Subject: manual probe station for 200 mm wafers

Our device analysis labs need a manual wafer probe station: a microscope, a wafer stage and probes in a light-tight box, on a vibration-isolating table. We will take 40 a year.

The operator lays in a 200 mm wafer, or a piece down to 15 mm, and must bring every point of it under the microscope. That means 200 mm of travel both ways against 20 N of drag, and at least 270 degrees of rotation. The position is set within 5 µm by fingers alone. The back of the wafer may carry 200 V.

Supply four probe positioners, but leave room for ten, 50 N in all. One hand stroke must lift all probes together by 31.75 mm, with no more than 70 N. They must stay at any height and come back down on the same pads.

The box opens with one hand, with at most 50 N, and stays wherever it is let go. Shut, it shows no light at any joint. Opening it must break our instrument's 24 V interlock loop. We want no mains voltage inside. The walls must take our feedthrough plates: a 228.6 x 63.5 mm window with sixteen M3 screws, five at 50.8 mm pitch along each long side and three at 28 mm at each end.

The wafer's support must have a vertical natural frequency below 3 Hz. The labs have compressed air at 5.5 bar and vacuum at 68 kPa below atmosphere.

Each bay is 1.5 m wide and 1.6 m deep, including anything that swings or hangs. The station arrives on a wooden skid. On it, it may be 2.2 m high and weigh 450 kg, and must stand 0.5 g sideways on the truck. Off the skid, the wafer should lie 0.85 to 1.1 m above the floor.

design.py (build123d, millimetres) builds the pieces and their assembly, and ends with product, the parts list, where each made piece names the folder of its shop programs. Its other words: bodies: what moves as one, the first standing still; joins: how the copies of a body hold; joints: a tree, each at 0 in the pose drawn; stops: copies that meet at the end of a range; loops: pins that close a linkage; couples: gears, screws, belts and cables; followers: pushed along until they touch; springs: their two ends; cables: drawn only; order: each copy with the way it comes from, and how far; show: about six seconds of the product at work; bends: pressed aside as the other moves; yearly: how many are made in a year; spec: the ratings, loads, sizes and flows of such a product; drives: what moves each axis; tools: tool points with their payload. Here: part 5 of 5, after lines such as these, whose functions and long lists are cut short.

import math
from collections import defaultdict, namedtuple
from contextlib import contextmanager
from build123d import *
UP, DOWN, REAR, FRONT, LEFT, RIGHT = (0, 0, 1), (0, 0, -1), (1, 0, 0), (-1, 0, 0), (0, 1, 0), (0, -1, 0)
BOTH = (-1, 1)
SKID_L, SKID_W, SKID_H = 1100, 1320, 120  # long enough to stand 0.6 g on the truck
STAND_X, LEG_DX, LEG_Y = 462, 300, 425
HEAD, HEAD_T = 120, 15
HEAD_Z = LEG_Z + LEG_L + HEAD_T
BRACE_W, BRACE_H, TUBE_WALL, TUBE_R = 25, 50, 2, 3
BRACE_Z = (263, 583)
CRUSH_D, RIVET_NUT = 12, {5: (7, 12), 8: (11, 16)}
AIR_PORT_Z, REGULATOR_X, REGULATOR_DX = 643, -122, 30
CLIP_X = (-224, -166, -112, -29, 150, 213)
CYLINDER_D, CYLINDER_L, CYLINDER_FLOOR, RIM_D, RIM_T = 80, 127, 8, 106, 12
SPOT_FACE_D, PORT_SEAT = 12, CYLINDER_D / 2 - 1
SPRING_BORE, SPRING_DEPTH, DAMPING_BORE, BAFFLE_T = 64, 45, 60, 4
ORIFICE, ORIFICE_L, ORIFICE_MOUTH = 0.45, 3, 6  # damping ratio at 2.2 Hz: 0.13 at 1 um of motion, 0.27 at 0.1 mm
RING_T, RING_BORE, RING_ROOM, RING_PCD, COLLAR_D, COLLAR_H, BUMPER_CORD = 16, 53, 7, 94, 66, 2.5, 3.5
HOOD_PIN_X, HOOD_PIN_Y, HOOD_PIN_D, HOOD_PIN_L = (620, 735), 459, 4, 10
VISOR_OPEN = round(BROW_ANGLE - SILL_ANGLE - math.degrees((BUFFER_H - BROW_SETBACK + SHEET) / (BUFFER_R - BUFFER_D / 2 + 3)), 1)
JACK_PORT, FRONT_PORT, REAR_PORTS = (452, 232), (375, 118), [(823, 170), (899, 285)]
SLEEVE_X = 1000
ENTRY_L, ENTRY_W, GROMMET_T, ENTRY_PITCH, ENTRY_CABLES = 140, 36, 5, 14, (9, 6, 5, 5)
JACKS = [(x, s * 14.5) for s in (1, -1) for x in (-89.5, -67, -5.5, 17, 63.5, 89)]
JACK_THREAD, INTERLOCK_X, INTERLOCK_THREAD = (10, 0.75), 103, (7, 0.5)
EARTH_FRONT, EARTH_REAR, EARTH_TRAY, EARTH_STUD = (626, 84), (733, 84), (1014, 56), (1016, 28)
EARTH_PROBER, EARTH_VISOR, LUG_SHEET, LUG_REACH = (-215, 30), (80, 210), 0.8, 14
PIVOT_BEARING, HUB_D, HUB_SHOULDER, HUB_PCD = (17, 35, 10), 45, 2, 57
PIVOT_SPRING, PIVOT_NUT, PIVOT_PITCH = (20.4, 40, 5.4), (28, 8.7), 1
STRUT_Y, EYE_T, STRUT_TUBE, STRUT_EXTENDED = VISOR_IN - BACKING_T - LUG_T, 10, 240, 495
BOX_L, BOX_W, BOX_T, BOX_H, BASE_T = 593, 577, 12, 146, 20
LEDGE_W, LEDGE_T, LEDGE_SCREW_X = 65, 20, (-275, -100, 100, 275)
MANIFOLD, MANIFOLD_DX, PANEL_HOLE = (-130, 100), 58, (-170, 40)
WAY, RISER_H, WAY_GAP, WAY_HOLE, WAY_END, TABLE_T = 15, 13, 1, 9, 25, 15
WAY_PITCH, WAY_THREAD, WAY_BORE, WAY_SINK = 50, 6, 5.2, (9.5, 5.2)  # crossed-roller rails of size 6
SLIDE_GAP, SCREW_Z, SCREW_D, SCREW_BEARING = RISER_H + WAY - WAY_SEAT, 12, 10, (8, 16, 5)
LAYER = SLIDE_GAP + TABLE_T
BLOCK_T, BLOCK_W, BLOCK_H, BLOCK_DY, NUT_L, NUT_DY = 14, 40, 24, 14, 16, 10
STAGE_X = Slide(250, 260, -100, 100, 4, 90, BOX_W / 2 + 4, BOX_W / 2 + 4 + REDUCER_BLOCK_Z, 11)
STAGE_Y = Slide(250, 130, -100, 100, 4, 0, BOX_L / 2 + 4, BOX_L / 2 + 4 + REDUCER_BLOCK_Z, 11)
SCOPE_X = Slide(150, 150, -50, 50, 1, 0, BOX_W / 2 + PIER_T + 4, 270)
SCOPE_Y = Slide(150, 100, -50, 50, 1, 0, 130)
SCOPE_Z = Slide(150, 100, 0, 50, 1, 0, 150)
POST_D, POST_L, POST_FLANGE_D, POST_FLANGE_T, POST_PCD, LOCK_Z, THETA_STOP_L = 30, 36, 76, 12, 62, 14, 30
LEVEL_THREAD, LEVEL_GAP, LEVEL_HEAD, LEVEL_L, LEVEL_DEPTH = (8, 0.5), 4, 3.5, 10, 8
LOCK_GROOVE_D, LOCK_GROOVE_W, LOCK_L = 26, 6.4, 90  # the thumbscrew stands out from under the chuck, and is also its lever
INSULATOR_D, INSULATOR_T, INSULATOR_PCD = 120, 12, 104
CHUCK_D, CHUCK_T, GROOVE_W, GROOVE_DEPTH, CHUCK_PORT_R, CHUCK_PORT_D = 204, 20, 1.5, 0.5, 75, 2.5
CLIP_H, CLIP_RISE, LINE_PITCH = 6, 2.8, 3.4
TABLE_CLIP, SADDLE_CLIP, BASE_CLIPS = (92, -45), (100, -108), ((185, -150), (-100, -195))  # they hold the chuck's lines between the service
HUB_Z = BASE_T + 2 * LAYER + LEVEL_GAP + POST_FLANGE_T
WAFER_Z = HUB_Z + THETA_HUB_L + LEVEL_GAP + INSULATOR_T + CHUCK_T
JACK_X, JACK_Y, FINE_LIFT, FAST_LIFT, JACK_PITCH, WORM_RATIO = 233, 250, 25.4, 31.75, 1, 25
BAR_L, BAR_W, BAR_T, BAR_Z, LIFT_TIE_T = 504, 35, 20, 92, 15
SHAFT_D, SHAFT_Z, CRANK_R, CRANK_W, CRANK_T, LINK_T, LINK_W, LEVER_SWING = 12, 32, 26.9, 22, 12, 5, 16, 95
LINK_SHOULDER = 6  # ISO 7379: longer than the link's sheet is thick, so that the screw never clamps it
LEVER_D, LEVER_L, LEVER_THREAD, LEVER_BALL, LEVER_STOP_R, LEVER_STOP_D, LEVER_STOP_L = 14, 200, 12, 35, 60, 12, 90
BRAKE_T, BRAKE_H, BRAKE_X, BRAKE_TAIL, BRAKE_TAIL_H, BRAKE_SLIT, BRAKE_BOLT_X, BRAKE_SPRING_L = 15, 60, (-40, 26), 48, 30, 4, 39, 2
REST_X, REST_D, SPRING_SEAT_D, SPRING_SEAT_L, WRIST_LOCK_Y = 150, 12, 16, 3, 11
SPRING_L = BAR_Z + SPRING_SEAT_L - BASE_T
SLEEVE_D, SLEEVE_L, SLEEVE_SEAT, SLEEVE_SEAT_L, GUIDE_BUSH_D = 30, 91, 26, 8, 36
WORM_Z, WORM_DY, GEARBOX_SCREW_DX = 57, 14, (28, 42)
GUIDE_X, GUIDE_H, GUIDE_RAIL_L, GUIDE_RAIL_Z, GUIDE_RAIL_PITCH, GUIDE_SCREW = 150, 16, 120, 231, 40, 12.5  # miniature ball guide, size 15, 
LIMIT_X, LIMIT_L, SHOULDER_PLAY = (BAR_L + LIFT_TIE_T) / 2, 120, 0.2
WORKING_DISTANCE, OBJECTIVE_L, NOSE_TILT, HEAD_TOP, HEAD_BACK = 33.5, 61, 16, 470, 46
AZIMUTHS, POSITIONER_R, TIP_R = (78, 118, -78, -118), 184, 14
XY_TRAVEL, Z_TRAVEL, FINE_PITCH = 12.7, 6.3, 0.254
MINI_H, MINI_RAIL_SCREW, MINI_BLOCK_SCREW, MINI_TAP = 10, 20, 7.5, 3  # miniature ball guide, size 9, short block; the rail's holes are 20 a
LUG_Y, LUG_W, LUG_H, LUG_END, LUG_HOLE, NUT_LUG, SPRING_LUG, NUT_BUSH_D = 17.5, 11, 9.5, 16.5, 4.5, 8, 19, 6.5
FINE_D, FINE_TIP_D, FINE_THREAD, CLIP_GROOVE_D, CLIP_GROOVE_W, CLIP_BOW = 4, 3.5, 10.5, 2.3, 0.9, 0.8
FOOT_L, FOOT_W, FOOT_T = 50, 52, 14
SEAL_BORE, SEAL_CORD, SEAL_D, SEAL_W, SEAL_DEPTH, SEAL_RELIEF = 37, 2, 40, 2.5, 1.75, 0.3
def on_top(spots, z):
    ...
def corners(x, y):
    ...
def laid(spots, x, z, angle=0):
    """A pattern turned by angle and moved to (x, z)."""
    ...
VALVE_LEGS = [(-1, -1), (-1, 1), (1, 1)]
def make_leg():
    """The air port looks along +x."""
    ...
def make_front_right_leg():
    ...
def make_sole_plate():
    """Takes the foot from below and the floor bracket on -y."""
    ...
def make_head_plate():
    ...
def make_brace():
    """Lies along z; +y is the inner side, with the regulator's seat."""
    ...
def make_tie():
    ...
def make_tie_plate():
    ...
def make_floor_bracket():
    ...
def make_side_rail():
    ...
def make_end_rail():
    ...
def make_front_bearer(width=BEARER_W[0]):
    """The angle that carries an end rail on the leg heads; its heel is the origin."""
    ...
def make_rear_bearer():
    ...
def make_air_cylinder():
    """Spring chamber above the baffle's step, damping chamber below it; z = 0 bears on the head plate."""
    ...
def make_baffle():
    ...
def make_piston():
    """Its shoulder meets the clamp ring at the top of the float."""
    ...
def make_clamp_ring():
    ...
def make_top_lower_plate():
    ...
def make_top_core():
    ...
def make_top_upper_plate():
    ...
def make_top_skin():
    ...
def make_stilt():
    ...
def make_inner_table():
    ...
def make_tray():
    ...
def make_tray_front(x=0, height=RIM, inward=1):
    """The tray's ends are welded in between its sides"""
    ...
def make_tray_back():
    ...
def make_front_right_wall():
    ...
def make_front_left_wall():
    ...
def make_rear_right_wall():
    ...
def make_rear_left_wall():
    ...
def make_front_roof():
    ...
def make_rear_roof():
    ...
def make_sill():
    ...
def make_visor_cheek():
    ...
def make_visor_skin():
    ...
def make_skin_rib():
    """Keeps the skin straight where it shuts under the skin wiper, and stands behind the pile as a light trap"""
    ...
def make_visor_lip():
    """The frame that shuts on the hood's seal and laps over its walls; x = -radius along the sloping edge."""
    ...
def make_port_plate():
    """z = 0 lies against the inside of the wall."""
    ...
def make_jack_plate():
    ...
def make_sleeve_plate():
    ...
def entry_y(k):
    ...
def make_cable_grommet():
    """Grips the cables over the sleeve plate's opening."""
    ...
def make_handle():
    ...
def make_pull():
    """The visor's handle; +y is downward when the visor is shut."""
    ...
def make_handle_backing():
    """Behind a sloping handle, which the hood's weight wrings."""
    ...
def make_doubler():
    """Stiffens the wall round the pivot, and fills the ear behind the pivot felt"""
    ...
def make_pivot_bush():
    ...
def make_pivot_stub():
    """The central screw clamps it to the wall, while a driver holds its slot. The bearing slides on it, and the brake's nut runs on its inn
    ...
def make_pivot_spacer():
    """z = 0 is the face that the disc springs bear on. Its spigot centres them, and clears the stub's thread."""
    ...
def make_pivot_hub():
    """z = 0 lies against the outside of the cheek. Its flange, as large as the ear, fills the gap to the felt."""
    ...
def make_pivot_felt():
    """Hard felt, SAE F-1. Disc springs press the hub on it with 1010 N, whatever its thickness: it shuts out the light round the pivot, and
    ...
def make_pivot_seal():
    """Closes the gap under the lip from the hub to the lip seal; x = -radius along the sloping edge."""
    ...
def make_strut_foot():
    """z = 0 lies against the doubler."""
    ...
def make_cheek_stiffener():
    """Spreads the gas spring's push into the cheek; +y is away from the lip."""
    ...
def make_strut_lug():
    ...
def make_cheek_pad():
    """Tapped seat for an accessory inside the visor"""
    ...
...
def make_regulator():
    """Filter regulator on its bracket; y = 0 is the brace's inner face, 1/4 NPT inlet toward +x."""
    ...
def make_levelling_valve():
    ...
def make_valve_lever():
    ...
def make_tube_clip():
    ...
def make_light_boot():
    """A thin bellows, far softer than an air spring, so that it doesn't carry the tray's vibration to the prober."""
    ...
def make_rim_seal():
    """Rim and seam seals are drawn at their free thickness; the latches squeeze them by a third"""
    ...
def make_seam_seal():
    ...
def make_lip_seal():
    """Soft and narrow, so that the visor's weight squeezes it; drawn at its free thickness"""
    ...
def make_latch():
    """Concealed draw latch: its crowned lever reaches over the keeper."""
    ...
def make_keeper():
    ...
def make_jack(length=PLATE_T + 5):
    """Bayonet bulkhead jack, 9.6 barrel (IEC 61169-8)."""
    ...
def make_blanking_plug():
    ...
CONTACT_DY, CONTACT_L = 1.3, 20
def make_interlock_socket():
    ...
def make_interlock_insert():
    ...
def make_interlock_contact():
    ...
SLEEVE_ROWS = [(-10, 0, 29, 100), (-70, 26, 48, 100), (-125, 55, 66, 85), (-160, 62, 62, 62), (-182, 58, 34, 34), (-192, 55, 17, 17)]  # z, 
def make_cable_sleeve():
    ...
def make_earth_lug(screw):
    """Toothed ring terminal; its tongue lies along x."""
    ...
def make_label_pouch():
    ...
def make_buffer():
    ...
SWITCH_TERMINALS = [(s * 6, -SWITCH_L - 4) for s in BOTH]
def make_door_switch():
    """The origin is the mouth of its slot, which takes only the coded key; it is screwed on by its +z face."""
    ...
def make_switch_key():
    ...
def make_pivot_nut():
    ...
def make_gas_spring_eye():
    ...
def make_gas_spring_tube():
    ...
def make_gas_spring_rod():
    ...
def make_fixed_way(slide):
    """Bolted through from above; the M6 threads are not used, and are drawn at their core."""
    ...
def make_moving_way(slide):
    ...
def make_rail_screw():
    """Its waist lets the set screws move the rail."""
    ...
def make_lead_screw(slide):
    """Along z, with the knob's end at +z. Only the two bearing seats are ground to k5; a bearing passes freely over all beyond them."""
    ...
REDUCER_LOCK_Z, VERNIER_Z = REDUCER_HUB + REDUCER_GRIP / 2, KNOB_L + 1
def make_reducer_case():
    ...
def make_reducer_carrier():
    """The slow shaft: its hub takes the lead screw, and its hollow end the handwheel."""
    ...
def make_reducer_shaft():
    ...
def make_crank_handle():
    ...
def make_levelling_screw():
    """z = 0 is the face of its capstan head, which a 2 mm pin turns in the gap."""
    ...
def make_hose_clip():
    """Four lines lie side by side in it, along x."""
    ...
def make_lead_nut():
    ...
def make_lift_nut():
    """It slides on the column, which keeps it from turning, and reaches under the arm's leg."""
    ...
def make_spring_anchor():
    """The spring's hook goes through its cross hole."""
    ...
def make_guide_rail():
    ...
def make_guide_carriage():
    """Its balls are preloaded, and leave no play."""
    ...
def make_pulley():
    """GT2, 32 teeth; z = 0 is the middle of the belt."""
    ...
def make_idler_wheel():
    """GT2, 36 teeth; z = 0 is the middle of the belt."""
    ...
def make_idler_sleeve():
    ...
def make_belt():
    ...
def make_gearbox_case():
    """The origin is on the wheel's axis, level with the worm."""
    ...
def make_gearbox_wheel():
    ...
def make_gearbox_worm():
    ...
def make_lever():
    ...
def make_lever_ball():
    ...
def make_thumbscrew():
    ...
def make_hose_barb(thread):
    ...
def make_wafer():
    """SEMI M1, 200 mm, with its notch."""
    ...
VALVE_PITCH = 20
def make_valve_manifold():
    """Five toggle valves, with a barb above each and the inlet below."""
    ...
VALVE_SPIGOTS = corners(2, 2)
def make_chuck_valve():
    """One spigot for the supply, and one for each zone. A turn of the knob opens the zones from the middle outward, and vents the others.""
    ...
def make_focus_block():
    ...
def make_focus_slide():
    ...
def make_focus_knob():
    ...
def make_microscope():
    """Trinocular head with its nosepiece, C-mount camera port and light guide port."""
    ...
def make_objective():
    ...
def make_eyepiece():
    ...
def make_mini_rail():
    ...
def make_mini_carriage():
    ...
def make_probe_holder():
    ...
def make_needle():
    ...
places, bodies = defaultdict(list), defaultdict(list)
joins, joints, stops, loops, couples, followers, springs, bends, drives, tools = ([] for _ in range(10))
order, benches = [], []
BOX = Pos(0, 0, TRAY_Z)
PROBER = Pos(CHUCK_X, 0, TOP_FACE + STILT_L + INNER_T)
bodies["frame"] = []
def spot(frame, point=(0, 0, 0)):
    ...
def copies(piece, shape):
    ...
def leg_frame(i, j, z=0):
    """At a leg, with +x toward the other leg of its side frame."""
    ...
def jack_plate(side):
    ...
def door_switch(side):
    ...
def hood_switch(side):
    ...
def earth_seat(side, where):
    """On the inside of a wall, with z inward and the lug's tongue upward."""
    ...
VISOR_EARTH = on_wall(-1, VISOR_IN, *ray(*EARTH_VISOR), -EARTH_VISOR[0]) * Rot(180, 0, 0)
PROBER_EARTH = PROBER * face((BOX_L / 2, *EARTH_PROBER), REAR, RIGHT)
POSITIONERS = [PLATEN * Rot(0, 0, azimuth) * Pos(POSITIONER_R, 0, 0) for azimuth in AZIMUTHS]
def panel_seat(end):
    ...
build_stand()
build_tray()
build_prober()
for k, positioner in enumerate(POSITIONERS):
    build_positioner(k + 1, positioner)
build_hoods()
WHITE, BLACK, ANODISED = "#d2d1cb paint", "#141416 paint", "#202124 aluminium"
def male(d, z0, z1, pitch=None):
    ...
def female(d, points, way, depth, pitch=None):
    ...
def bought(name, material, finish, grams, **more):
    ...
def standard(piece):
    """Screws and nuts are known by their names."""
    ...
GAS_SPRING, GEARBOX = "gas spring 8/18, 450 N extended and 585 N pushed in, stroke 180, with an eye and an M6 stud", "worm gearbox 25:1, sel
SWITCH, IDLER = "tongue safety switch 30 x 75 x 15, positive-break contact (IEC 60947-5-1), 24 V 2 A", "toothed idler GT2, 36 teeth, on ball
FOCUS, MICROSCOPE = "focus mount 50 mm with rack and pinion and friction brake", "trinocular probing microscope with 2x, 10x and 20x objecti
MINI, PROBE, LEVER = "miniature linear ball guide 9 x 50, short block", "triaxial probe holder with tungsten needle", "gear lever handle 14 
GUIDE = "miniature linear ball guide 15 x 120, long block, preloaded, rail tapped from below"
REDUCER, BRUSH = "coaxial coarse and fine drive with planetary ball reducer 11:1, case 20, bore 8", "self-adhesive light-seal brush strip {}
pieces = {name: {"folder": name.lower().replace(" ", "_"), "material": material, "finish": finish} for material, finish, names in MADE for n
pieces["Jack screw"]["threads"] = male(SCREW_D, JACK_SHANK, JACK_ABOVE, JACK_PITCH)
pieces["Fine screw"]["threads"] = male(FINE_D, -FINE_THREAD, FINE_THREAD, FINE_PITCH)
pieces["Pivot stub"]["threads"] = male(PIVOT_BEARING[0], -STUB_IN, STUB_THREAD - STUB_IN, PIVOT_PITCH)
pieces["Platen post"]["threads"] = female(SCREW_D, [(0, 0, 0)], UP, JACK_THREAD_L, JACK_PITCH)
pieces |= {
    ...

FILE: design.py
    "Guide carriage": bought(GUIDE, "stainless steel 420", "stainless steel", 92, threads=female(3, on_top(corners(GUIDE_SCREW, GUIDE_SCREW), GUIDE_H), DOWN, 4)),
    "Brake spring": bought("four disc springs DIN 2093 10 x 5.2 x 0.4 in series, 2.8 long free, 190 N at 2", "spring steel", "blackened steel", 0.7),
    "Brake nut": {"bought": "ISO7040 M5"},
    "Spring anchor": bought("spring anchor post M4", "steel", "blackened steel", 4, threads=male(4, 0, -8)),
    "Nut bush": bought("threaded bush M4 x 0.254, 6.5 x 8", "phosphor bronze", "bronze", 1.4, threads=female(FINE_D, [(0, 0, 0)], UP, NUT_LUG, FINE_PITCH)),
    "Riser dowel": {"bought": "ISO2338 4x20"},
    "Crank pin": {"bought": "ISO2338 4x20"},
    "Hub pin": {"bought": "ISO2338 4x30"},
    "Theta stop": {"bought": f"ISO2338 4x{THETA_STOP_L}"},
    "Pier dowel": {"bought": "ISO2338 8x20"},
    "Wrist pin": {"bought": "ISO2338 8x32"},
    "Locating pin": {"bought": "ISO2338 8x28"},
    "Lever pin": {"bought": "ISO2338 4x40"},
    "Lever stop": {"bought": f"ISO2338 {LEVER_STOP_D}x{LEVER_STOP_L}"},
    "Rest pin": {"bought": f"ISO2338 {REST_D}x{BASE_T + SPRING_L}"},
    "Rail screw M5x35": bought("waisted socket screw DIN 7964 M5 x 35", "steel", "blackened steel", 5, threads=male(5, -25, -35)),
    "Reducer case": bought(REDUCER, "stainless steel 303", "stainless steel", 35),
    "Reducer carrier": bought(REDUCER, "stainless steel 303", "stainless steel", 45, threads=female(4, [(7.5, 0, REDUCER_LOCK_Z)], FRONT, 3.5)),
    "Reducer shaft": bought(REDUCER, "bearing steel 100Cr6", "steel", 9),
    "Crank handle": bought("revolving handle 14 x 35, M5", "PA6", "black plastic", 14, threads=male(5, 0, -9)),
    "Levelling screw": bought("hollow levelling screw M8 x 0.5 with capstan head, for an M4 clamp screw", "stainless steel 303", "stainless steel", 5, threads=male(LEVEL_THREAD[0], LEVEL_HEAD, LEVEL_L, LEVEL_THREAD[1])),
    "Hose clip": bought("self-adhesive flat cable clip 14 x 20", "PA6", "#a8aaa8 plastic", 1),
    "Lever": bought(LEVER, "steel", "chrome", 230, threads=male(LEVER_THREAD, 0, -14)),
    "Lever ball": bought(LEVER, "bakelite", "black plastic", 28),
    "Thumbscrew": bought("knurled thumb screw M6 x 90", "steel", "blackened steel", 42, threads=male(6, 0, -LOCK_L)),
    "Chuck barb": bought("hose barb M5 for 1.6 bore tube", "brass", "brass", 2, threads=male(5, 0, -4)),
    "Positioner barb": bought("hose barb M3 for 1.6 bore tube", "brass", "brass", 1, threads=male(3, 0, -4)),
    "Valve manifold": bought("manifold of five toggle vacuum valves", "aluminium", "aluminium", 160),
    "Chuck valve": bought("rotary vacuum selector valve for three zones, panel mount", "brass", "nickel", 45, threads=male(JACK_THREAD[0], 0, -18, JACK_THREAD[1])),
    "Wafer": bought("silicon wafer 200 mm", "glass", "#5a5f78 chrome", 53, prop=True),
    "Pulley": bought("timing pulley GT2, 32 teeth, bore 8", "aluminium", "aluminium", 12, threads=female(4, [(9, 0, -9)], FRONT, 5)),
    "Belt": bought("endless timing belt GT2 2000 x 6", "rubber CR", "black rubber", 20),
    "Idler wheel": bought(IDLER, "aluminium", "aluminium", 8),
    "Idler sleeve": bought(IDLER, "steel", "steel", 2),
    "Gearbox case": bought(GEARBOX, "aluminium", ANODISED, 170, threads=female(4, [(x, 0, BAR_Z - WORM_Z) for x in GEARBOX_SCREW_DX], DOWN, 14)),
    "Gearbox wheel": bought(GEARBOX, "phosphor bronze", "bronze", 26),
    "Gearbox worm": bought(GEARBOX, "steel", "steel", 50),
    "Focus block": bought(FOCUS, "aluminium", ANODISED, 900),
    "Focus slide": bought(FOCUS, "aluminium", ANODISED, 260, threads=female(4, [(HEAD_BACK + 7, s * 17, HEAD_TOP) for s in BOTH], DOWN, 14)),
    "Focus knob": bought(FOCUS, "aluminium", "black plastic", 240),
    "Microscope": bought(MICROSCOPE, "aluminium", "#3a3b3e paint", 4200),
    "Objective": bought(MICROSCOPE, "brass", "chrome", 230),
    "Eyepiece": bought(MICROSCOPE, "aluminium", "black plastic", 85),
    "Mini rail": bought(MINI, "stainless steel 420", "stainless steel", 17),
    "Mini carriage": bought(MINI, "stainless steel 420", "stainless steel", 14, threads=female(3, [(0, s * MINI_BLOCK_SCREW, MINI_H) for s in BOTH], DOWN, MINI_TAP)),
    "E-clip": {"bought": "bowed E-clip for a 2.3 groove", "material": "spring steel", "finish": "blackened steel", "flexible": True},
    "Vacuum seal": {"bought": f"ORING {SEAL_BORE}x{SEAL_CORD}", "material": "silicone"},  # 40 Shore A, so that the vacuum draws the base down onto the platen
    "Probe holder": bought(PROBE, "brass", "gold", 9),
    "Needle": {"bought": PROBE, "material": "steel", "finish": "steel"},
}
for size, slide in (("Stage", STAGE_X), ("Scope", SCOPE_X)):
    way = f"crossed-roller way, size 6, 31 x 15 x {slide.length}, M6 at 50"
    holes = [(x, WAY_HOLE, WAY) for x in way_stations(slide)]
    pieces[f"{size} fixed way"] = bought(way, "bearing steel 100Cr6", "steel", round(1.65 * slide.length))
    pieces[f"{size} moving way"] = bought(way, "bearing steel 100Cr6", "steel", round(1.75 * slide.length), threads=female(WAY_THREAD, holes, DOWN, WAY - WAY_SINK[1]))
for name, slide in (("Stage x", STAGE_X), ("Stage y", STAGE_Y), ("Scope x", SCOPE_X), ("Scope y", SCOPE_Y), ("Scope lift", SCOPE_Z)):
    unit = f"lead screw {'Tr10 x 4 P2' if slide.reduction else 'M10 x 1'} with anti-backlash nut, for the {name.lower()} slide"
    pieces[f"{name} screw"] = bought(unit, "stainless steel 303", "stainless steel", round(0.85 * half_span(slide) + 0.37 * (slide.steady if slide.reduction else slide.knob) + 12))
    pieces[f"{name} nut"] = bought(unit, "phosphor bronze", "bronze", 78, threads=female(4, [(0, s * NUT_DY, SLIDE_GAP) for s in BOTH], DOWN, 14))
pieces["Scope lift nut"] = bought(pieces["Scope lift screw"]["bought"], "phosphor bronze", "bronze", 150)
pieces |= {piece: standard(piece) for piece in places if piece not in pieces}


# ---- Cables and tubes. The station is worked by hand: it has no mains, motor or circuit board.
# Air, 550 kPa at most: supply > regulator > three levelling valves > four legs (a tee on the front right leg leads on to the rear right one); one piped exhaust.
# Vacuum, 68 kPa under the atmosphere: one hose > each valve manifold > its two positioners; the right manifold also > zone valve > a hose to each of the chuck's three zones.
# Light: a fibre guide from a 150 W lamp house outside > the microscope.
# Signals, 200 V and 1 A at most: a triaxial lead from each probe > a wall jack; chuck > chuck jack > coaxial lead to the instrument. The other jacks are spare.
# Interlock, 24 V 50 mA from the instrument: on each side, socket > visor's switch > rear hood's switch > socket. The open visor or the lifted hood breaks it, and only their keys make it.
# Earth: braids from the visor > front hood, from each hood > tray, and from the prober > the tray's stud, which takes the instrument's earth lead.

cables = []
WORLD, RUBBER, PALE = Pos(), "black rubber", "#8f8a7c plastic"
COILS = [  # the lengths that hang behind the table; heights are from just above the skid
    [(1045, -10, 335), (985, -30, 320), (935, -45, 295), (925, -60, 255), (980, -75, 235), (1060, -90, 230), (1110, -105, 195), (1105, -130, 125), (1055, -150, 45),
     (980, -165, 20), (900, -165, 30), (850, -130, 75)],
    [(1050, 0, 320), (990, -15, 300), (935, -30, 260), (970, -50, 215), (1050, -65, 205), (1105, -75, 175), (1090, -80, 100), (1035, -85, 60), (950, -85, 70),
     (925, -80, 110), (960, -75, 185), (1025, -110, 225), (1080, -120, 210), (1070, -115, 155), (1000, -110, 90)],
    [(1035, 0, 350), (1005, -15, 330), (945, -25, 310), (915, -45, 255), (955, -60, 215), (1035, -45, 200), (1105, -60, 200), (1125, -100, 150), (1095, -150, 65),
     (1025, -200, 20), (950, -215, 10), (865, -205, 15)],
    [(1070, 10, 320), (1110, 10, 250), (1140, 0, 185), (1135, -20, 120), (1095, -40, 50), (1045, -50, 30), (975, -50, 55), (955, -45, 110), (990, -35, 170),
     (1050, -25, 175), (1085, -25, 130), (1050, -30, 95), (1005, -30, 130)],
]
AIR_SUPPLY = [(1075, -180, 175), (1020, -150, 255), (980, -110, 365), (935, -70, 450), (860, -30, 525), (735, 0, 590), (615, 0, 660), (560, 90, 715), (530, 280, 630)]
AIR_EXHAUST = [(1075, -20, 335), (1085, -25, 425), (1065, -25, 500), (1000, -25, 510), (860, -10, 540), (745, 20, 595), (645, 20, 655), (625, 130, 705), (640, 330, 660)]


def cable(d, finish, *runs):
    """Each run is a body, a frame and points in that frame."""
    stations = [(body, Vector(spot(frame, point))) for body, frame, points in runs for point in points]
    spans = [(b - a).normalized() for (_, a), (_, b) in zip(stations, stations[1:])]
    ways = [(a + b).normalized() for a, b in zip(spans[:1] + spans, spans + spans[-1:])]
    cables.append({"d": d, "finish": finish, "through": [[body, [round(v, 1) for v in at], [round(v, 3) for v in way]] for (body, at), way in zip(stations, ways)]})


def out_of_the_box(k):
    """Through the sleeve, as the k-th of its four cables, and on to its coil."""
    i, j = [(-1, -1), (1, -1), (-1, 1), (1, 1)][k]
    y, neck = entry_y(k), SLEEVE_X + SLEEVE_ROWS[-1][1]
    down = [(SLEEVE_X - 22, y, 85), (SLEEVE_X, y, 30), (SLEEVE_X, y, 8), (SLEEVE_X, y, -10), (SLEEVE_X + 28, y, -80), (neck + 5 * i, 6 * j, -165), (neck + 5 * i, 5 * j, -200), (neck - 5 + 5 * i, 5 * j, -290)]
    return ("frame", BOX, down), ("frame", Pos(0, 0, SKID_H + 10), COILS[k])


def valve_port(i, j, port):
    """Into a levelling valve from below: its supply, its through port, its exhaust or its outlet."""
    x, y = ((42, -6), (42, 6), (26, -6), (26, 6))[port]
    return leg_frame(i, j, HEAD_Z) * Pos(HEAD / 2 + x, y, -50)


def manifold_barb(side, k):
    x, y = MANIFOLD[0] + k * VALVE_PITCH, side * (BOX_W / 2 + 8)
    return [(x, y, MANIFOLD[1] + rise) for rise in (45, 18)]


def through_the_loops(k):
    """The k-th of the chuck's four lines, which are bonded into a ribbon. It rolls in three loops, each long enough for its axis's whole range:
    round the hub for theta, beside the table for Y, and behind the saddle for X."""
    off = (k - 1.5) * LINE_PITCH
    base, saddle, table = (BASE_T + n * LAYER + CLIP_RISE for n in range(3))
    (tx, ty), (sx, sy), (bx, by) = TABLE_CLIP, SADDLE_CLIP, BASE_CLIPS[0]
    bend, inner = LAYER / 2, INSULATOR_D / 2 - 2

    def on_edge(radius, *angles):
        return [(*laid([(radius, 0)], 0, 0, a)[0], HUB_Z + LOCK_Z + 11 + off) for a in angles]

    def abreast(*stations):
        return [(*laid([(off, 0)], x, y, turn)[0], z) for x, y, z, turn in stations]

    down = [(tx, 0, HUB_Z + LOCK_Z, 0), (tx, -16, table + 7, 0), (tx, ty + 7, table, 0), (tx, ty - 7, table, 0), (tx - 10, sy + 16, table, -45), (tx - 40, sy, table, -90)]
    y_loop = [(0, sy, table, -90), (-bend, sy, table - bend, -90), (0, sy, saddle, -90), (8, sy, saddle, -90), (sx - 7, sy, saddle, -90), (sx + 40, sy, saddle, -90), (bx - 13, sy + 13, saddle, -45), (bx, sy + 45, saddle, 0)]
    x_loop = [(bx, 0, saddle, 0), (bx, bend, saddle - bend, 0), (bx, 0, base, 0), (bx, -8, base, 0), (bx, by + 7, base, 0), (bx, by - 7, base, 0)]
    return (("theta", PROBER, on_edge(inner, 55, 85)), ("stage Y", PROBER, on_edge(inner, 115) + on_edge((inner + tx) / 2, 128) + on_edge(tx, 115, 80, 45, 14) + abreast(*down)),
            ("stage X", PROBER, abreast(*y_loop)), ("top", PROBER, abreast(*x_loop)))


def lay_chuck():
    under, (bx, _), (cx, cy) = PROBER * Pos(0, 0, WAFER_Z - CHUCK_T), *BASE_CLIPS
    spigots = [("top", panel_seat(-1), [(3 * x, 3 * y, -70), (x, y, -45), (x, y, -30)]) for x, y in VALVE_SPIGOTS]
    cable(3.2, "clear", ("top", PROBER, manifold_barb(-1, -2)[::-1] + [(-170, -292, 174), (-172, -270, 181), (-180, -228, 181), (-192, -208, 155), (-196, -205, 90), (-203, -192, 60)]), spigots[3])
    for k, ((x, y, z), spigot) in enumerate(zip(CHUCK_BARBS, (1, 0, 2))):
        off, level = (k - 1.5) * LINE_PITCH, HUB_Z + LOCK_Z + 11 + (k - 1.5) * LINE_PITCH - WAFER_Z + CHUCK_T
        barb = [(x, y, z - 9), (x + 1, y + 2, z - 15), (x - 2, y + 17, level)]
        along_base = [(x, y - off, BASE_T + CLIP_RISE) for x, y in ((bx - 10 + off, cy + 12), (bx - 40, cy), (0, cy), (cx + 7, cy), (cx - 7, cy), (cx - 60, cy))]
        cable(3.2, "clear", ("theta", under, barb), *through_the_loops(k), ("top", PROBER, along_base), spigots[spigot])
    x, y, _ = CHUCK_TERMINAL
    cable(2.5, RUBBER, ("theta", under, [(x, y, -4), (x - 2, y + 2, -14), (x - 20, y + 16, -23)]), *through_the_loops(3),
          ("top", PROBER, [(bx + 14, -180, 25), (bx + 36, -184, 33)]), ("top", panel_seat(1), [(0, 0, -45), (0, 0, -BOX_T - 14)]))


def lay_air():
    below = [(0, 0, -25), (0, 0, 0)]
    regulator = Pos(STAND_X + REGULATOR_X, LEG_Y - BRACE_W / 2 - 24, BRACE_Z[1] - 45)
    cable(4, PALE, ("frame", WORLD, AIR_SUPPLY), ("frame", regulator, [(160, -30, 5), (110, -5, -3), (55, 0, 0), (28, 0, 0)]))
    cable(4, PALE, ("frame", WORLD, AIR_EXHAUST), ("frame", valve_port(1, 1, 2), below))
    cable(3.2, RUBBER, ("frame", regulator, [(-28, 0, 0), (-50, 0, 0), (-72, -4, 40), (-74, 8, 95)]), ("frame", valve_port(-1, 1, 0), below))
    on_braces = Pos(STAND_X, 0, BRACE_Z[1] + BRACE_H / 2 + 3)
    cable(3.2, RUBBER, ("frame", valve_port(-1, 1, 1), below[::-1]), ("frame", on_braces, [(x, LEG_Y + 5, z) for x, z in ((-188, 20), (-150, 0), (-100, 0), (100, 0), (150, 0), (188, 20))]),
          ("frame", valve_port(1, 1, 0), below))
    along_tie = [(188, LEG_Y - 5, 20), (150, LEG_Y - 5, 0), (60, LEG_Y - 5, 2), (8, 380, 3), (0, 320, 0), (0, 200, 0)]
    cable(3.2, RUBBER, ("frame", valve_port(1, 1, 1), below[::-1]), ("frame", on_braces, along_tie + [(-x, -y, z) for x, y, z in reversed(along_tie)]), ("frame", valve_port(-1, -1, 0), below))
    for i, j in VALVE_LEGS:
        cable(3.2, RUBBER, ("frame", valve_port(i, j, 3), below[::-1]), ("frame", leg_frame(i, j, AIR_PORT_Z), [(PORT_SEAT + x, 0, 0) for x in (30, 21)]))
    clips = [(STAND_X + x, -LEG_Y - 2, BRACE_Z[1] - BRACE_H / 2 - 4) for x in (CLIP_X[0] - 9, *CLIP_X, CLIP_X[-1] + 9)]
    tee = leg_frame(1, -1, AIR_PORT_Z) * Pos(PORT_SEAT + 25, 0, -22)
    cable(3.2, RUBBER, ("frame", leg_frame(-1, -1, AIR_PORT_Z) * Pos(PORT_SEAT + 13, 0, -13), [(0, 0, 0), (0, 4, -10), (0, 21, -24), (1, 25, -60), (3, 14, -80)]), ("frame", WORLD, clips),
          ("frame", tee, [(-4, -10, -73), (-4, -24, -60), (-4, -25, -22), (0, -8, -8), (0, 0, 0)]))


def lay_prober():
    cable(ENTRY_CABLES[0], RUBBER, ("focus", PROBER, [(16, -28, 476), (16, -30, 530), (60, -110, 620)]), ("frame", PROBER, [(220, -170, 620), (370, -130, 470), (440, -60, 230)]), *out_of_the_box(0))
    y, z = PANEL_HOLE
    cable(ENTRY_CABLES[1], RUBBER, ("top", PROBER, [(BOX_L / 2 + 16, y, z), (BOX_L / 2 + 55, y, z), (420, -110, 90)]), *out_of_the_box(1))
    for k, side in enumerate(BOTH):
        inlet = [(MANIFOLD[0], side * (BOX_W / 2 + 8), MANIFOLD[1] - drop) for drop in (19, 26)]
        cable(ENTRY_CABLES[2 + k], RUBBER, ("top", PROBER, inlet + [(x, side * y, z) for x, y, z in ((-105, 298, 56), (-55, 298, 71), (60, 297, 71), (140, 297, 50), (200, 305, 25), (330, 300, 15), (430, 150, 50))]), *out_of_the_box(2 + k))
    for k, frame in enumerate(POSITIONERS):
        side, front = (1 if AZIMUTHS[k] > 0 else -1), k % 2
        stub = PROBE_AT + PROBE_WAY * 16
        cable(2.5, "#c9a227 plastic", (f"probe {k + 1} Z", frame, [stub + Vector(0, 0, 8), stub + Vector(-6, 0, 50), (-30, 0, 115)]),
              ("platen", PROBER, [(55 - 10 * front, side * 250, 335 + 15 * front)]),
              ("frame", PROBER, [(62 - 8 * front, side * 345, 300 + 15 * front)]),
              ("frame", jack_plate(side), [(*JACKS[6 + front], -z) for z in (55, 20)]))
        on_platen = [(-118, side * 255, 218)] if front else [(20, side * 264, 216), (-45, side * 272, 222)]
        cable(3.2, "clear", ("platen", frame, [(FOOT_L / 2 + x, -12, FOOT_T / 2) for x in (9, 22)]), ("platen", PROBER, on_platen),
              ("top", PROBER, [(-80 - 45 * front, side * 318, 235)] + manifold_barb(side, 2 - 2 * front)))


def lay_box():
    tongue = [(LUG_REACH, 0, 2), (LUG_REACH + 14, 0, 8)]
    for side in BOTH:
        beside = JACK_PORT[0] - side * (INTERLOCK_X + 25)
        contacts = [("frame", jack_plate(side), [(INTERLOCK_X + 4, s * CONTACT_DY, -40), (INTERLOCK_X, s * CONTACT_DY, -CONTACT_L)]) for s in (1, -1)]
        (door_front, door_rear), (hood_front, hood_rear) = ([("frame", frame, [(x, y, 0), (x, y - 14, 0)]) for x, y in SWITCH_TERMINALS[::-side]] for frame in (door_switch(side), hood_switch(side)))
        cable(1.6, "grey plastic", door_front, ("frame", BOX, [(beside, side * 432, 285)]), contacts[0])
        cable(1.6, "grey plastic", door_rear, ("frame", BOX, [(x, side * 440, z) for x, z in ((480, 305), (600, 295), (650, 215), (680, 196))]), (*hood_front[:2], hood_front[2][::-1]))
        cable(1.6, "grey plastic", hood_rear, ("frame", BOX, [(685, side * 436, 182), (640, side * 434, 175), (beside, side * 430, 185)]), contacts[1])
        for start, y, rise in ((EARTH_FRONT, 428, 25), (EARTH_REAR, 438, 40)):
            arch = [(start[0] + 15, side * y, start[1] + rise), (EARTH_TRAY[0] - 15, side * y, EARTH_TRAY[1] + rise)]
            cable(3, "copper", ("frame", earth_seat(side, start), tongue), ("frame", BOX, arch), ("frame", earth_seat(side, EARTH_TRAY), tongue[::-1]))
    cable(3, "copper", ("visor", VISOR_EARTH, tongue + [(130, 0, 8)]), ("frame", BOX, [(575, -437, 440), (605, -428, 250)]), ("frame", earth_seat(-1, EARTH_FRONT), tongue[::-1]))
    cable(3, "#6f9a3a plastic", ("top", PROBER_EARTH, tongue), ("frame", BOX, [(800, -320, 40), (930, -420, 45)]), ("frame", earth_seat(-1, EARTH_STUD) * Rot(0, 0, 60), tongue[::-1]))


lay_air()
lay_prober()
lay_chuck()
lay_box()


# ---- At work: open, load a wafer, align it, land the probes, shut the visor to measure in the dark


def turns(slide, mm):
    return round(360 * mm / slide.pitch)


def probes(axis, mm):
    return {f"probe {k + 1} {axis} knob": round(360 * mm / FINE_PITCH) for k in range(len(POSITIONERS))}


show = [
    {"move": {"visor": VISOR_OPEN, "float": 2}, "seconds": 1.4},
    {"move": {"lever": LEVER_SWING}, "seconds": 0.7},
    {"move": {"stage Y knob": turns(STAGE_Y, 80), "stage X knob": turns(STAGE_X, 48), "theta": 40, "scope lift knob": turns(SCOPE_Z, 45), **probes("Z", 2)}, "seconds": 2},
    {"move": {"stage Y knob": turns(STAGE_Y, -12), "stage X knob": turns(STAGE_X, -24), "theta": 0, "scope lift knob": 0, "fine lift knob": 360 * WORM_RATIO * 2}, "seconds": 2},
    {"move": {"lever": 0, **probes("X", 5), **probes("Y", 4)}, "seconds": 0.8},
    {"move": {"focus knob": 120, "scope X knob": turns(SCOPE_X, 30), "scope Y knob": turns(SCOPE_Y, 30)}, "seconds": 0.7},
    {"move": {"focus knob": 0, "scope X knob": 0, "scope Y knob": 0, "fine lift knob": 0, **probes("Z", 0)}, "seconds": 0.8},
    {"move": {"visor": 0, "float": 0}, "seconds": 1.2},
]

if __name__ == "__main__":
    assembly = Compound(children=[
        *copies("Skid", make_skid()),  # Skid
        *copies("Front right leg", make_front_right_leg()),  # Front right leg
        *copies("Brace", make_brace()),  # Brace
        *copies("Leg", make_leg()),  # Leg
        *copies("Sole plate", make_sole_plate()),  # Sole plate
        *copies("Head plate", make_head_plate()),  # Head plate
        *copies("Levelling foot", make_levelling_foot()),  # Levelling foot
        *copies("Tie", make_tie()),  # Tie
        *copies("Tie plate", make_tie_plate()),  # Tie plate
        *copies("Crush sleeve", make_ring(8.4, CRUSH_D, BRACE_W - TUBE_WALL)),  # Crush sleeve
        *copies("Floor bracket", make_floor_bracket()),  # Floor bracket
        *copies("Coach washer", make_ring(11, 34, 3)),  # Coach washer
        *copies("Coach screw", make_coach_screw()),  # Coach screw
        *copies("Large rivet nut", make_ring(8, *RIVET_NUT[8])),  # Large rivet nut
        *copies("Air cylinder", make_air_cylinder()),  # Air cylinder
        *copies("Baffle", make_baffle()),  # Baffle
        *copies("Diaphragm", make_diaphragm()),  # Diaphragm
        *copies("Piston", make_piston()),  # Piston
        *copies("Clamp ring", make_clamp_ring()),  # Clamp ring
        *copies("Landing bumper", make_o_ring(COLLAR_D - 1, BUMPER_CORD)),  # Landing bumper
        *copies("Air tee", make_air_tee()),  # Air tee
        *copies("Air fitting", make_air_fitting()),  # Air fitting
        *copies("Leg gauge", make_gauge_case()),  # Leg gauge
        *copies("Leg gauge dial", make_gauge_dial()),  # Leg gauge dial
        *copies("Gauge tee", make_gauge_tee()),  # Gauge tee
        *copies("Valve lever", make_valve_lever()),  # Valve lever
        *copies("Levelling valve", make_levelling_valve()),  # Levelling valve
        *copies("Rivet nut", make_ring(5, *RIVET_NUT[5])),  # Rivet nut
        *copies("Regulator", make_regulator()),  # Regulator
        *copies("Regulator gauge", make_gauge_case()),  # Regulator gauge
        *copies("Regulator dial", make_gauge_dial()),  # Regulator dial
        *copies("Tube clip", make_tube_clip()),  # Tube clip
        *copies("End rail", make_end_rail()),  # End rail
        *copies("Side rail", make_side_rail()),  # Side rail
        *copies("Front bearer", make_front_bearer()),  # Front bearer
        *copies("Rear bearer", make_rear_bearer()),  # Rear bearer
        *copies("Tube plug", make_tube_plug()),  # Tube plug
        *copies("Top lower plate", make_top_lower_plate()),  # Top lower plate
        *copies("Top core", make_top_core()),  # Top core
        *copies("Top upper plate", make_top_upper_plate()),  # Top upper plate
        *copies("Top skin", make_top_skin()),  # Top skin
        *copies("Tray", make_tray()),  # Tray
        *copies("Tray front", make_tray_front()),  # Tray front
        *copies("Tray back", make_tray_back()),  # Tray back
        *copies("Keeper", make_keeper()),  # Keeper
        *copies("Earth lug 4", make_earth_lug(4)),  # Earth lug 4
        *copies("Earth lug 6", make_earth_lug(6)),  # Earth lug 6
        *copies("Sleeve plate", make_sleeve_plate()),  # Sleeve plate
        *copies("Cable sleeve", make_cable_sleeve()),  # Cable sleeve
        *copies("Cable grommet", make_cable_grommet()),  # Cable grommet
        *copies("Light boot", make_light_boot()),  # Light boot
        *copies("Rim seal", make_rim_seal()),  # Rim seal
        *copies("Stilt", make_stilt()),  # Stilt
        *copies("Inner table", make_inner_table()),  # Inner table
        *copies("Locating pin", make_ring(0, 8, 28)),  # Locating pin
        *copies("Prober base", make_prober_base()),  # Prober base
        *copies("Rest pin", make_ring(0, REST_D, BASE_T + SPRING_L)),  # Rest pin
        *copies("Lift spring", make_lift_spring()),  # Lift spring
        *copies("Stage x screw", make_lead_screw(STAGE_X)),  # Stage x screw
        *copies("Stage x nut", make_lead_nut()),  # Stage x nut
        *copies("Screw bearing outer", make_ring(10.8, *SCREW_BEARING[1:])),  # Screw bearing outer
        *copies("Screw bearing inner", make_ring(SCREW_BEARING[0], 10.6, SCREW_BEARING[2])),  # Screw bearing inner
        *copies("Bearing block", make_bearing_block()),  # Bearing block
        *copies("Reducer shaft", make_reducer_shaft()),  # Reducer shaft
        *copies("Reducer carrier", make_reducer_carrier()),  # Reducer carrier
        *copies("Reducer case", make_reducer_case()),  # Reducer case
        *copies("Reducer block", make_reducer_block()),  # Reducer block
        *copies("Hose clip", make_hose_clip()),  # Hose clip
        *copies("Riser dowel", make_ring(0, 4, 20)),  # Riser dowel

        *copies("Stage riser", make_stage_riser()),  # Stage riser
        *copies("Stage fixed way", make_fixed_way(STAGE_X)),  # Stage fixed way
        *copies("Stage moving way", make_moving_way(STAGE_X)),  # Stage moving way
        *copies("Side wall", make_side_wall()),  # Side wall
        *copies("Pier dowel", make_ring(0, 8, 20)),  # Pier dowel
        *copies("Shaft bush", make_ring(SHAFT_D + 0.02, SHAFT_D + 4.04, BOX_T)),  # Shaft bush
        *copies("Valve manifold", make_valve_manifold()),  # Valve manifold
        *copies("Lever shaft", make_lever_shaft()),  # Lever shaft
        *copies("Crank", make_crank()),  # Crank
        *copies("Crank pin", make_ring(0, 4, 20)),  # Crank pin
        *copies("Lift link", make_lift_link()),  # Lift link
        *copies("Link pin", make_shoulder_screw(LINK_SHOULDER)),  # Link pin
        *copies("Lever stop", make_ring(0, LEVER_STOP_D, LEVER_STOP_L)),  # Lever stop
        *copies("Knob", make_knob()),  # Knob
        *copies("Stage knob", make_stage_knob()),  # Stage knob
        *copies("Crank handle", make_crank_handle()),  # Crank handle
        *copies("Fine knob", make_fine_knob()),  # Fine knob
        *copies("Shaft collar", make_shaft_collar()),  # Shaft collar
        *copies("Hub pin", make_ring(0, 4, 30)),  # Hub pin
        *copies("Lever hub", make_lever_hub()),  # Lever hub
        *copies("Lever brake", make_lever_brake()),  # Lever brake
        *copies("Brake spring", make_ring(5.2, 10, BRAKE_SPRING_L)),  # Brake spring
        *copies("Brake nut", make_lock_nut(5)),  # Brake nut
        *copies("Lever pin", make_ring(0, 4, 40)),  # Lever pin
        *copies("Lever", make_lever()),  # Lever
        *copies("Lever ball", make_lever_ball()),  # Lever ball
        *copies("Stage saddle", make_stage_saddle()),  # Stage saddle
        *copies("Stage y screw", make_lead_screw(STAGE_Y)),  # Stage y screw
        *copies("Stage y nut", make_lead_nut()),  # Stage y nut
        *copies("Stage table", make_stage_table()),  # Stage table
        *copies("Chuck post", make_chuck_post()),  # Chuck post
        *copies("Levelling screw", make_levelling_screw()),  # Levelling screw
        *copies("Theta stop", make_ring(0, 4, THETA_STOP_L)),  # Theta stop
        *copies("Chuck", make_chuck()),  # Chuck
        *copies("Chuck insulator", make_chuck_insulator()),  # Chuck insulator
        *copies("Theta hub", make_theta_hub()),  # Theta hub
        *copies("Chuck barb", make_hose_barb(5)),  # Chuck barb
        *copies("Thumbscrew", make_thumbscrew()),  # Thumbscrew
        *copies("Lift tie", make_lift_tie()),  # Lift tie
        *copies("Lift bar", make_lift_bar()),  # Lift bar
        *copies("Jack screw", make_jack_screw()),  # Jack screw
        *copies("Lift sleeve", make_lift_sleeve()),  # Lift sleeve
        *copies("Pulley", make_pulley()),  # Pulley
        *copies("Idler wheel", make_idler_wheel()),  # Idler wheel
        *copies("Idler sleeve", make_idler_sleeve()),  # Idler sleeve
        *copies("Belt", make_belt()),  # Belt
        *copies("Gearbox wheel", make_gearbox_wheel()),  # Gearbox wheel
        *copies("Gearbox worm", make_gearbox_worm()),  # Gearbox worm
        *copies("Gearbox case", make_gearbox_case()),  # Gearbox case
        *copies("Platen post", make_platen_post()),  # Platen post
        *copies("Wrist pin", make_ring(0, 8, 32)),  # Wrist pin
        *copies("End wall", make_end_wall()),  # End wall
        *copies("Chuck valve", make_chuck_valve()),  # Chuck valve
        *copies("Chuck jack", make_jack(BOX_T + 2)),  # Chuck jack
        *copies("Ledge", make_ledge()),  # Ledge
        *copies("Guide bush", make_ring(SLEEVE_D, GUIDE_BUSH_D, LEDGE_T)),  # Guide bush
        *copies("Wafer", make_wafer()),  # Wafer
        *copies("Platen", make_platen()),  # Platen
        *copies("Guide rail", make_guide_rail()),  # Guide rail
        *copies("Guide carriage", make_guide_carriage()),  # Guide carriage
        *copies("Guide plate", make_guide_plate()),  # Guide plate
        *copies("Guide leaf", make_guide_leaf()),  # Guide leaf
        *copies("Limit screw", make_shoulder_screw(LIMIT_L)),  # Limit screw
        *copies("Bridge pier", make_bridge_pier()),  # Bridge pier
        *copies("Bridge beam", make_bridge_beam()),  # Bridge beam
        *copies("Scope x screw", make_lead_screw(SCOPE_X)),  # Scope x screw
        *copies("Scope x nut", make_lead_nut()),  # Scope x nut
        *copies("Scope riser", make_scope_riser()),  # Scope riser
        *copies("Scope fixed way", make_fixed_way(SCOPE_X)),  # Scope fixed way
        *copies("Scope moving way", make_moving_way(SCOPE_X)),  # Scope moving way
        *copies("Scope saddle", make_scope_saddle()),  # Scope saddle
        *copies("Scope y screw", make_lead_screw(SCOPE_Y)),  # Scope y screw
        *copies("Scope y nut", make_lead_nut()),  # Scope y nut
        *copies("Scope table", make_scope_table()),  # Scope table
        *copies("Gusset", make_gusset()),  # Gusset
        *copies("Column", make_column()),  # Column
        *copies("Scope lift screw", make_lead_screw(SCOPE_Z)),  # Scope lift screw
        *copies("Scope lift nut", make_lift_nut()),  # Scope lift nut
        *copies("Scope arm", make_scope_arm()),  # Scope arm
        *copies("Scope spring", make_scope_spring()),  # Scope spring
        *copies("Spring anchor", make_spring_anchor()),  # Spring anchor
        *copies("Yoke post", make_yoke_post()),  # Yoke post
        *copies("Yoke bar", make_yoke_bar()),  # Yoke bar
        *copies("Lift table", make_lift_table()),  # Lift table
        *copies("Focus block", make_focus_block()),  # Focus block
        *copies("Focus slide", make_focus_slide()),  # Focus slide
        *copies("Focus knob", make_focus_knob()),  # Focus knob
        *copies("Objective", make_objective()),  # Objective
        *copies("Eyepiece", make_eyepiece()),  # Eyepiece
        *copies("Microscope", make_microscope()),  # Microscope
        *copies("Positioner base", make_positioner_base()),  # Positioner base
        *copies("Vacuum seal", make_o_ring(SEAL_BORE, SEAL_CORD)),  # Vacuum seal
        *copies("Positioner barb", make_hose_barb(3)),  # Positioner barb
        *copies("Mini rail", make_mini_rail()),  # Mini rail
        *copies("Mini carriage", make_mini_carriage()),  # Mini carriage
        *copies("Positioner slide", make_positioner_slide()),  # Positioner slide
        *copies("Nut bush", make_ring(FINE_D, NUT_BUSH_D, NUT_LUG)),  # Nut bush
        *copies("Slide spring", make_slide_spring()),  # Slide spring
        *copies("Fine screw", make_fine_screw()),  # Fine screw
        *copies("E-clip", make_e_clip()),  # E-clip
        *copies("Positioner body", make_positioner_body()),  # Positioner body
        *copies("Probe mount", make_probe_mount()),  # Probe mount
        *copies("Needle", make_needle()),  # Needle
        *copies("Probe holder", make_probe_holder()),  # Probe holder
        *copies("Front right wall", make_front_right_wall()),  # Front right wall
        *copies("Front roof", make_front_roof()),  # Front roof
        *copies("Sill", make_sill()),  # Sill
        *copies("Front left wall", make_front_left_wall()),  # Front left wall
        *copies("Port plate", make_port_plate()),  # Port plate
        *copies("Handle", make_handle()),  # Handle
        *copies("Latch", make_latch()),  # Latch
        *copies("Handle backing", make_handle_backing()),  # Handle backing
        *copies("Jack plate", make_jack_plate()),  # Jack plate
        *copies("Triaxial jack", make_jack()),  # Triaxial jack
        *copies("Blanking plug", make_blanking_plug()),  # Blanking plug
        *copies("Interlock contact", make_interlock_contact()),  # Interlock contact
        *copies("Interlock socket", make_interlock_socket()),  # Interlock socket
        *copies("Interlock insert", make_interlock_insert()),  # Interlock insert
        *copies("Doubler", make_doubler()),  # Doubler
        *copies("Pivot felt", make_pivot_felt()),  # Pivot felt
        *copies("Pivot seal", make_pivot_seal()),  # Pivot seal
        *copies("Pivot spacer", make_pivot_spacer()),  # Pivot spacer
        *copies("Pivot spring", make_ring(*PIVOT_SPRING)),  # Pivot spring
        *copies("Pivot nut", make_pivot_nut()),  # Pivot nut
        *copies("Pull", make_pull()),  # Pull
        *copies("Hood pin", make_ring(0, HOOD_PIN_D, HOOD_PIN_L)),  # Hood pin
        *copies("Pivot bush", make_pivot_bush()),  # Pivot bush
        *copies("Strut foot", make_strut_foot()),  # Strut foot
        *copies("Label pouch", make_label_pouch()),  # Label pouch
        *copies("Buffer", make_buffer()),  # Buffer
        *copies("Lip seal", make_lip_seal()),  # Lip seal
        *copies("Seam seal", make_seam_seal()),  # Seam seal
        *copies("Visor skin", make_visor_skin()),  # Visor skin
        *copies("Skin rib", make_skin_rib()),  # Skin rib
        *copies("Visor cheek", make_visor_cheek()),  # Visor cheek
        *copies("Visor lip", make_visor_lip()),  # Visor lip
        *copies("Cheek stiffener", make_cheek_stiffener()),  # Cheek stiffener
        *copies("Pivot hub", make_pivot_hub()),  # Pivot hub
        *copies("Pivot bearing outer", make_ring(23.2, *PIVOT_BEARING[1:])),  # Pivot bearing outer
        *copies("Pivot bearing inner", make_ring(PIVOT_BEARING[0], 23, PIVOT_BEARING[2])),  # Pivot bearing inner
        *copies("Strut lug", make_strut_lug()),  # Strut lug
        *copies("Cheek pad", make_cheek_pad()),  # Cheek pad
        *copies("Switch striker", make_switch_striker()),  # Switch striker
        *copies("Pivot stub", make_pivot_stub()),  # Pivot stub
        *copies("Gas spring tube", make_gas_spring_tube()),  # Gas spring tube
        *copies("Gas spring rod", make_gas_spring_rod()),  # Gas spring rod
        *copies("Gas spring eye", make_gas_spring_eye()),  # Gas spring eye
        *copies("Strut pin", make_shoulder_screw(EYE_T)),  # Strut pin
        *copies("Switch bracket", make_switch_bracket()),  # Switch bracket
        *copies("Door switch", make_door_switch()),  # Door switch
        *copies("Switch key", make_switch_key()),  # Switch key
        *copies("Hood switch bracket", make_hood_switch_bracket()),  # Hood switch bracket
        *copies("Hood key bracket", make_hood_key_bracket()),  # Hood key bracket
        *copies("Cheek wiper", make_cheek_wiper()),  # Cheek wiper
        *copies("Skin wiper", make_skin_wiper()),  # Skin wiper
        *copies("Rear right wall", make_rear_right_wall()),  # Rear right wall
        *copies("Rear roof", make_rear_roof()),  # Rear roof
        *copies("Rear left wall", make_rear_left_wall()),  # Rear left wall
        *copies("Black cap screw M6x16", make_cap_screw(6, 16)),  # Black cap screw M6x16
        *copies("Bright button screw M2.5x4", make_button_screw(2.5, 4)),  # Bright button screw M2.5x4
        *copies("Bright button screw M8x16", make_button_screw(8, 16)),  # Bright button screw M8x16
        *copies("Button screw M10x20", make_button_screw(10, 20)),  # Button screw M10x20
        *copies("Button screw M3x5", make_button_screw(3, 5)),  # Button screw M3x5
        *copies("Button screw M3x6", make_button_screw(3, 6)),  # Button screw M3x6
        *copies("Button screw M4x10", make_button_screw(4, 10)),  # Button screw M4x10
        *copies("Button screw M4x6", make_button_screw(4, 6)),  # Button screw M4x6
        *copies("Button screw M4x8", make_button_screw(4, 8)),  # Button screw M4x8
        *copies("Button screw M5x10", make_button_screw(5, 10)),  # Button screw M5x10
        *copies("Button screw M5x25", make_button_screw(5, 25)),  # Button screw M5x25
        *copies("Button screw M6x10", make_button_screw(6, 10)),  # Button screw M6x10
        *copies("Button screw M6x12", make_button_screw(6, 12)),  # Button screw M6x12
        *copies("Button screw M6x16", make_button_screw(6, 16)),  # Button screw M6x16
        *copies("Button screw M6x20", make_button_screw(6, 20)),  # Button screw M6x20
        *copies("Button screw M8x10", make_button_screw(8, 10)),  # Button screw M8x10
        *copies("Button screw M8x12", make_button_screw(8, 12)),  # Button screw M8x12
        *copies("Cap screw M3x10", make_cap_screw(3, 10)),  # Cap screw M3x10
        *copies("Cap screw M3x25", make_cap_screw(3, 25)),  # Cap screw M3x25
        *copies("Cap screw M3x5", make_cap_screw(3, 5)),  # Cap screw M3x5
        *copies("Cap screw M3x6", make_cap_screw(3, 6)),  # Cap screw M3x6
        *copies("Cap screw M3x8", make_cap_screw(3, 8)),  # Cap screw M3x8
        *copies("Cap screw M4x12", make_cap_screw(4, 12)),  # Cap screw M4x12
        *copies("Cap screw M4x16", make_cap_screw(4, 16)),  # Cap screw M4x16
        *copies("Cap screw M4x20", make_cap_screw(4, 20)),  # Cap screw M4x20
        *copies("Cap screw M4x25", make_cap_screw(4, 25)),  # Cap screw M4x25
        *copies("Cap screw M4x30", make_cap_screw(4, 30)),  # Cap screw M4x30
        *copies("Cap screw M4x8", make_cap_screw(4, 8)),  # Cap screw M4x8
        *copies("Cap screw M5x16", make_cap_screw(5, 16)),  # Cap screw M5x16
        *copies("Cap screw M5x20", make_cap_screw(5, 20)),  # Cap screw M5x20
        *copies("Cap screw M5x25", make_cap_screw(5, 25)),  # Cap screw M5x25
        *copies("Cap screw M5x35", make_cap_screw(5, 35)),  # Cap screw M5x35
        *copies("Cap screw M5x40", make_cap_screw(5, 40)),  # Cap screw M5x40
        *copies("Cap screw M6x16", make_cap_screw(6, 16)),  # Cap screw M6x16
        *copies("Cap screw M6x20", make_cap_screw(6, 20)),  # Cap screw M6x20
        *copies("Cap screw M6x25", make_cap_screw(6, 25)),  # Cap screw M6x25
        *copies("Cap screw M6x30", make_cap_screw(6, 30)),  # Cap screw M6x30
        *copies("Cap screw M6x35", make_cap_screw(6, 35)),  # Cap screw M6x35
        *copies("Cap screw M8x35", make_cap_screw(8, 35)),  # Cap screw M8x35
        *copies("Cap screw M8x65", make_cap_screw(8, 65)),  # Cap screw M8x65
        *copies("Hex bolt M5x20", make_hex_bolt(5, 20)),  # Hex bolt M5x20
        *copies("Nut M4", make_nut(4)),  # Nut M4
        *copies("Nut M5", make_nut(5)),  # Nut M5
        *copies("Nut M6", make_nut(6)),  # Nut M6
        *copies("Rail screw M5x35", make_rail_screw()),  # Rail screw M5x35
        *copies("Set screw M3x6", make_set_screw(3, 6)),  # Set screw M3x6
        *copies("Set screw M4x4", make_set_screw(4, 4)),  # Set screw M4x4
        *copies("Set screw M4x5", make_set_screw(4, 5)),  # Set screw M4x5
        *copies("Set screw M4x6", make_set_screw(4, 6)),  # Set screw M4x6
        *copies("Set screw M4x8", make_set_screw(4, 8)),  # Set screw M4x8
        *copies("Washer M10", make_ring(10.5, 20, 2)),  # Washer M10
        *copies("Washer M8", make_ring(8.4, 16, 1.6)),  # Washer M8
    ])

product = {
    "name": "Wafer probe station in a roll-top dark box on an air table",
    "yearly": 40,
    "pieces": pieces,
    "bodies": bodies,
    "joins": joins,
    "joints": joints,
    "stops": stops,
    "loops": loops,
    "couples": couples,
    "followers": followers,
    "springs": springs,
    "bends": bends,
    "drives": drives,
    "tools": tools,
    "cables": cables,
    "order": order,
    "show": show,
    "spec": {
        "grams": 390000,
        "work": [{"drive": "lever", "by": "hand", "out": "lift", "travel": FAST_LIFT, "newtons": 50},
                 {"drive": "stage X knob", "by": "finger", "out": "stage X", "travel": STAGE_X.high - STAGE_X.low, "newtons": 20}],
        "flows": [{"of": "air", "bar": 5.5, "in": spot(leg_frame(-1, -1, AIR_PORT_Z), (PORT_SEAT + 19, 0, 0)), "out": spot(leg_frame(-1, -1, HEAD_Z), (0, 0, RIM_T - SPRING_DEPTH / 2)), "bore": ORIFICE}],
    },
}
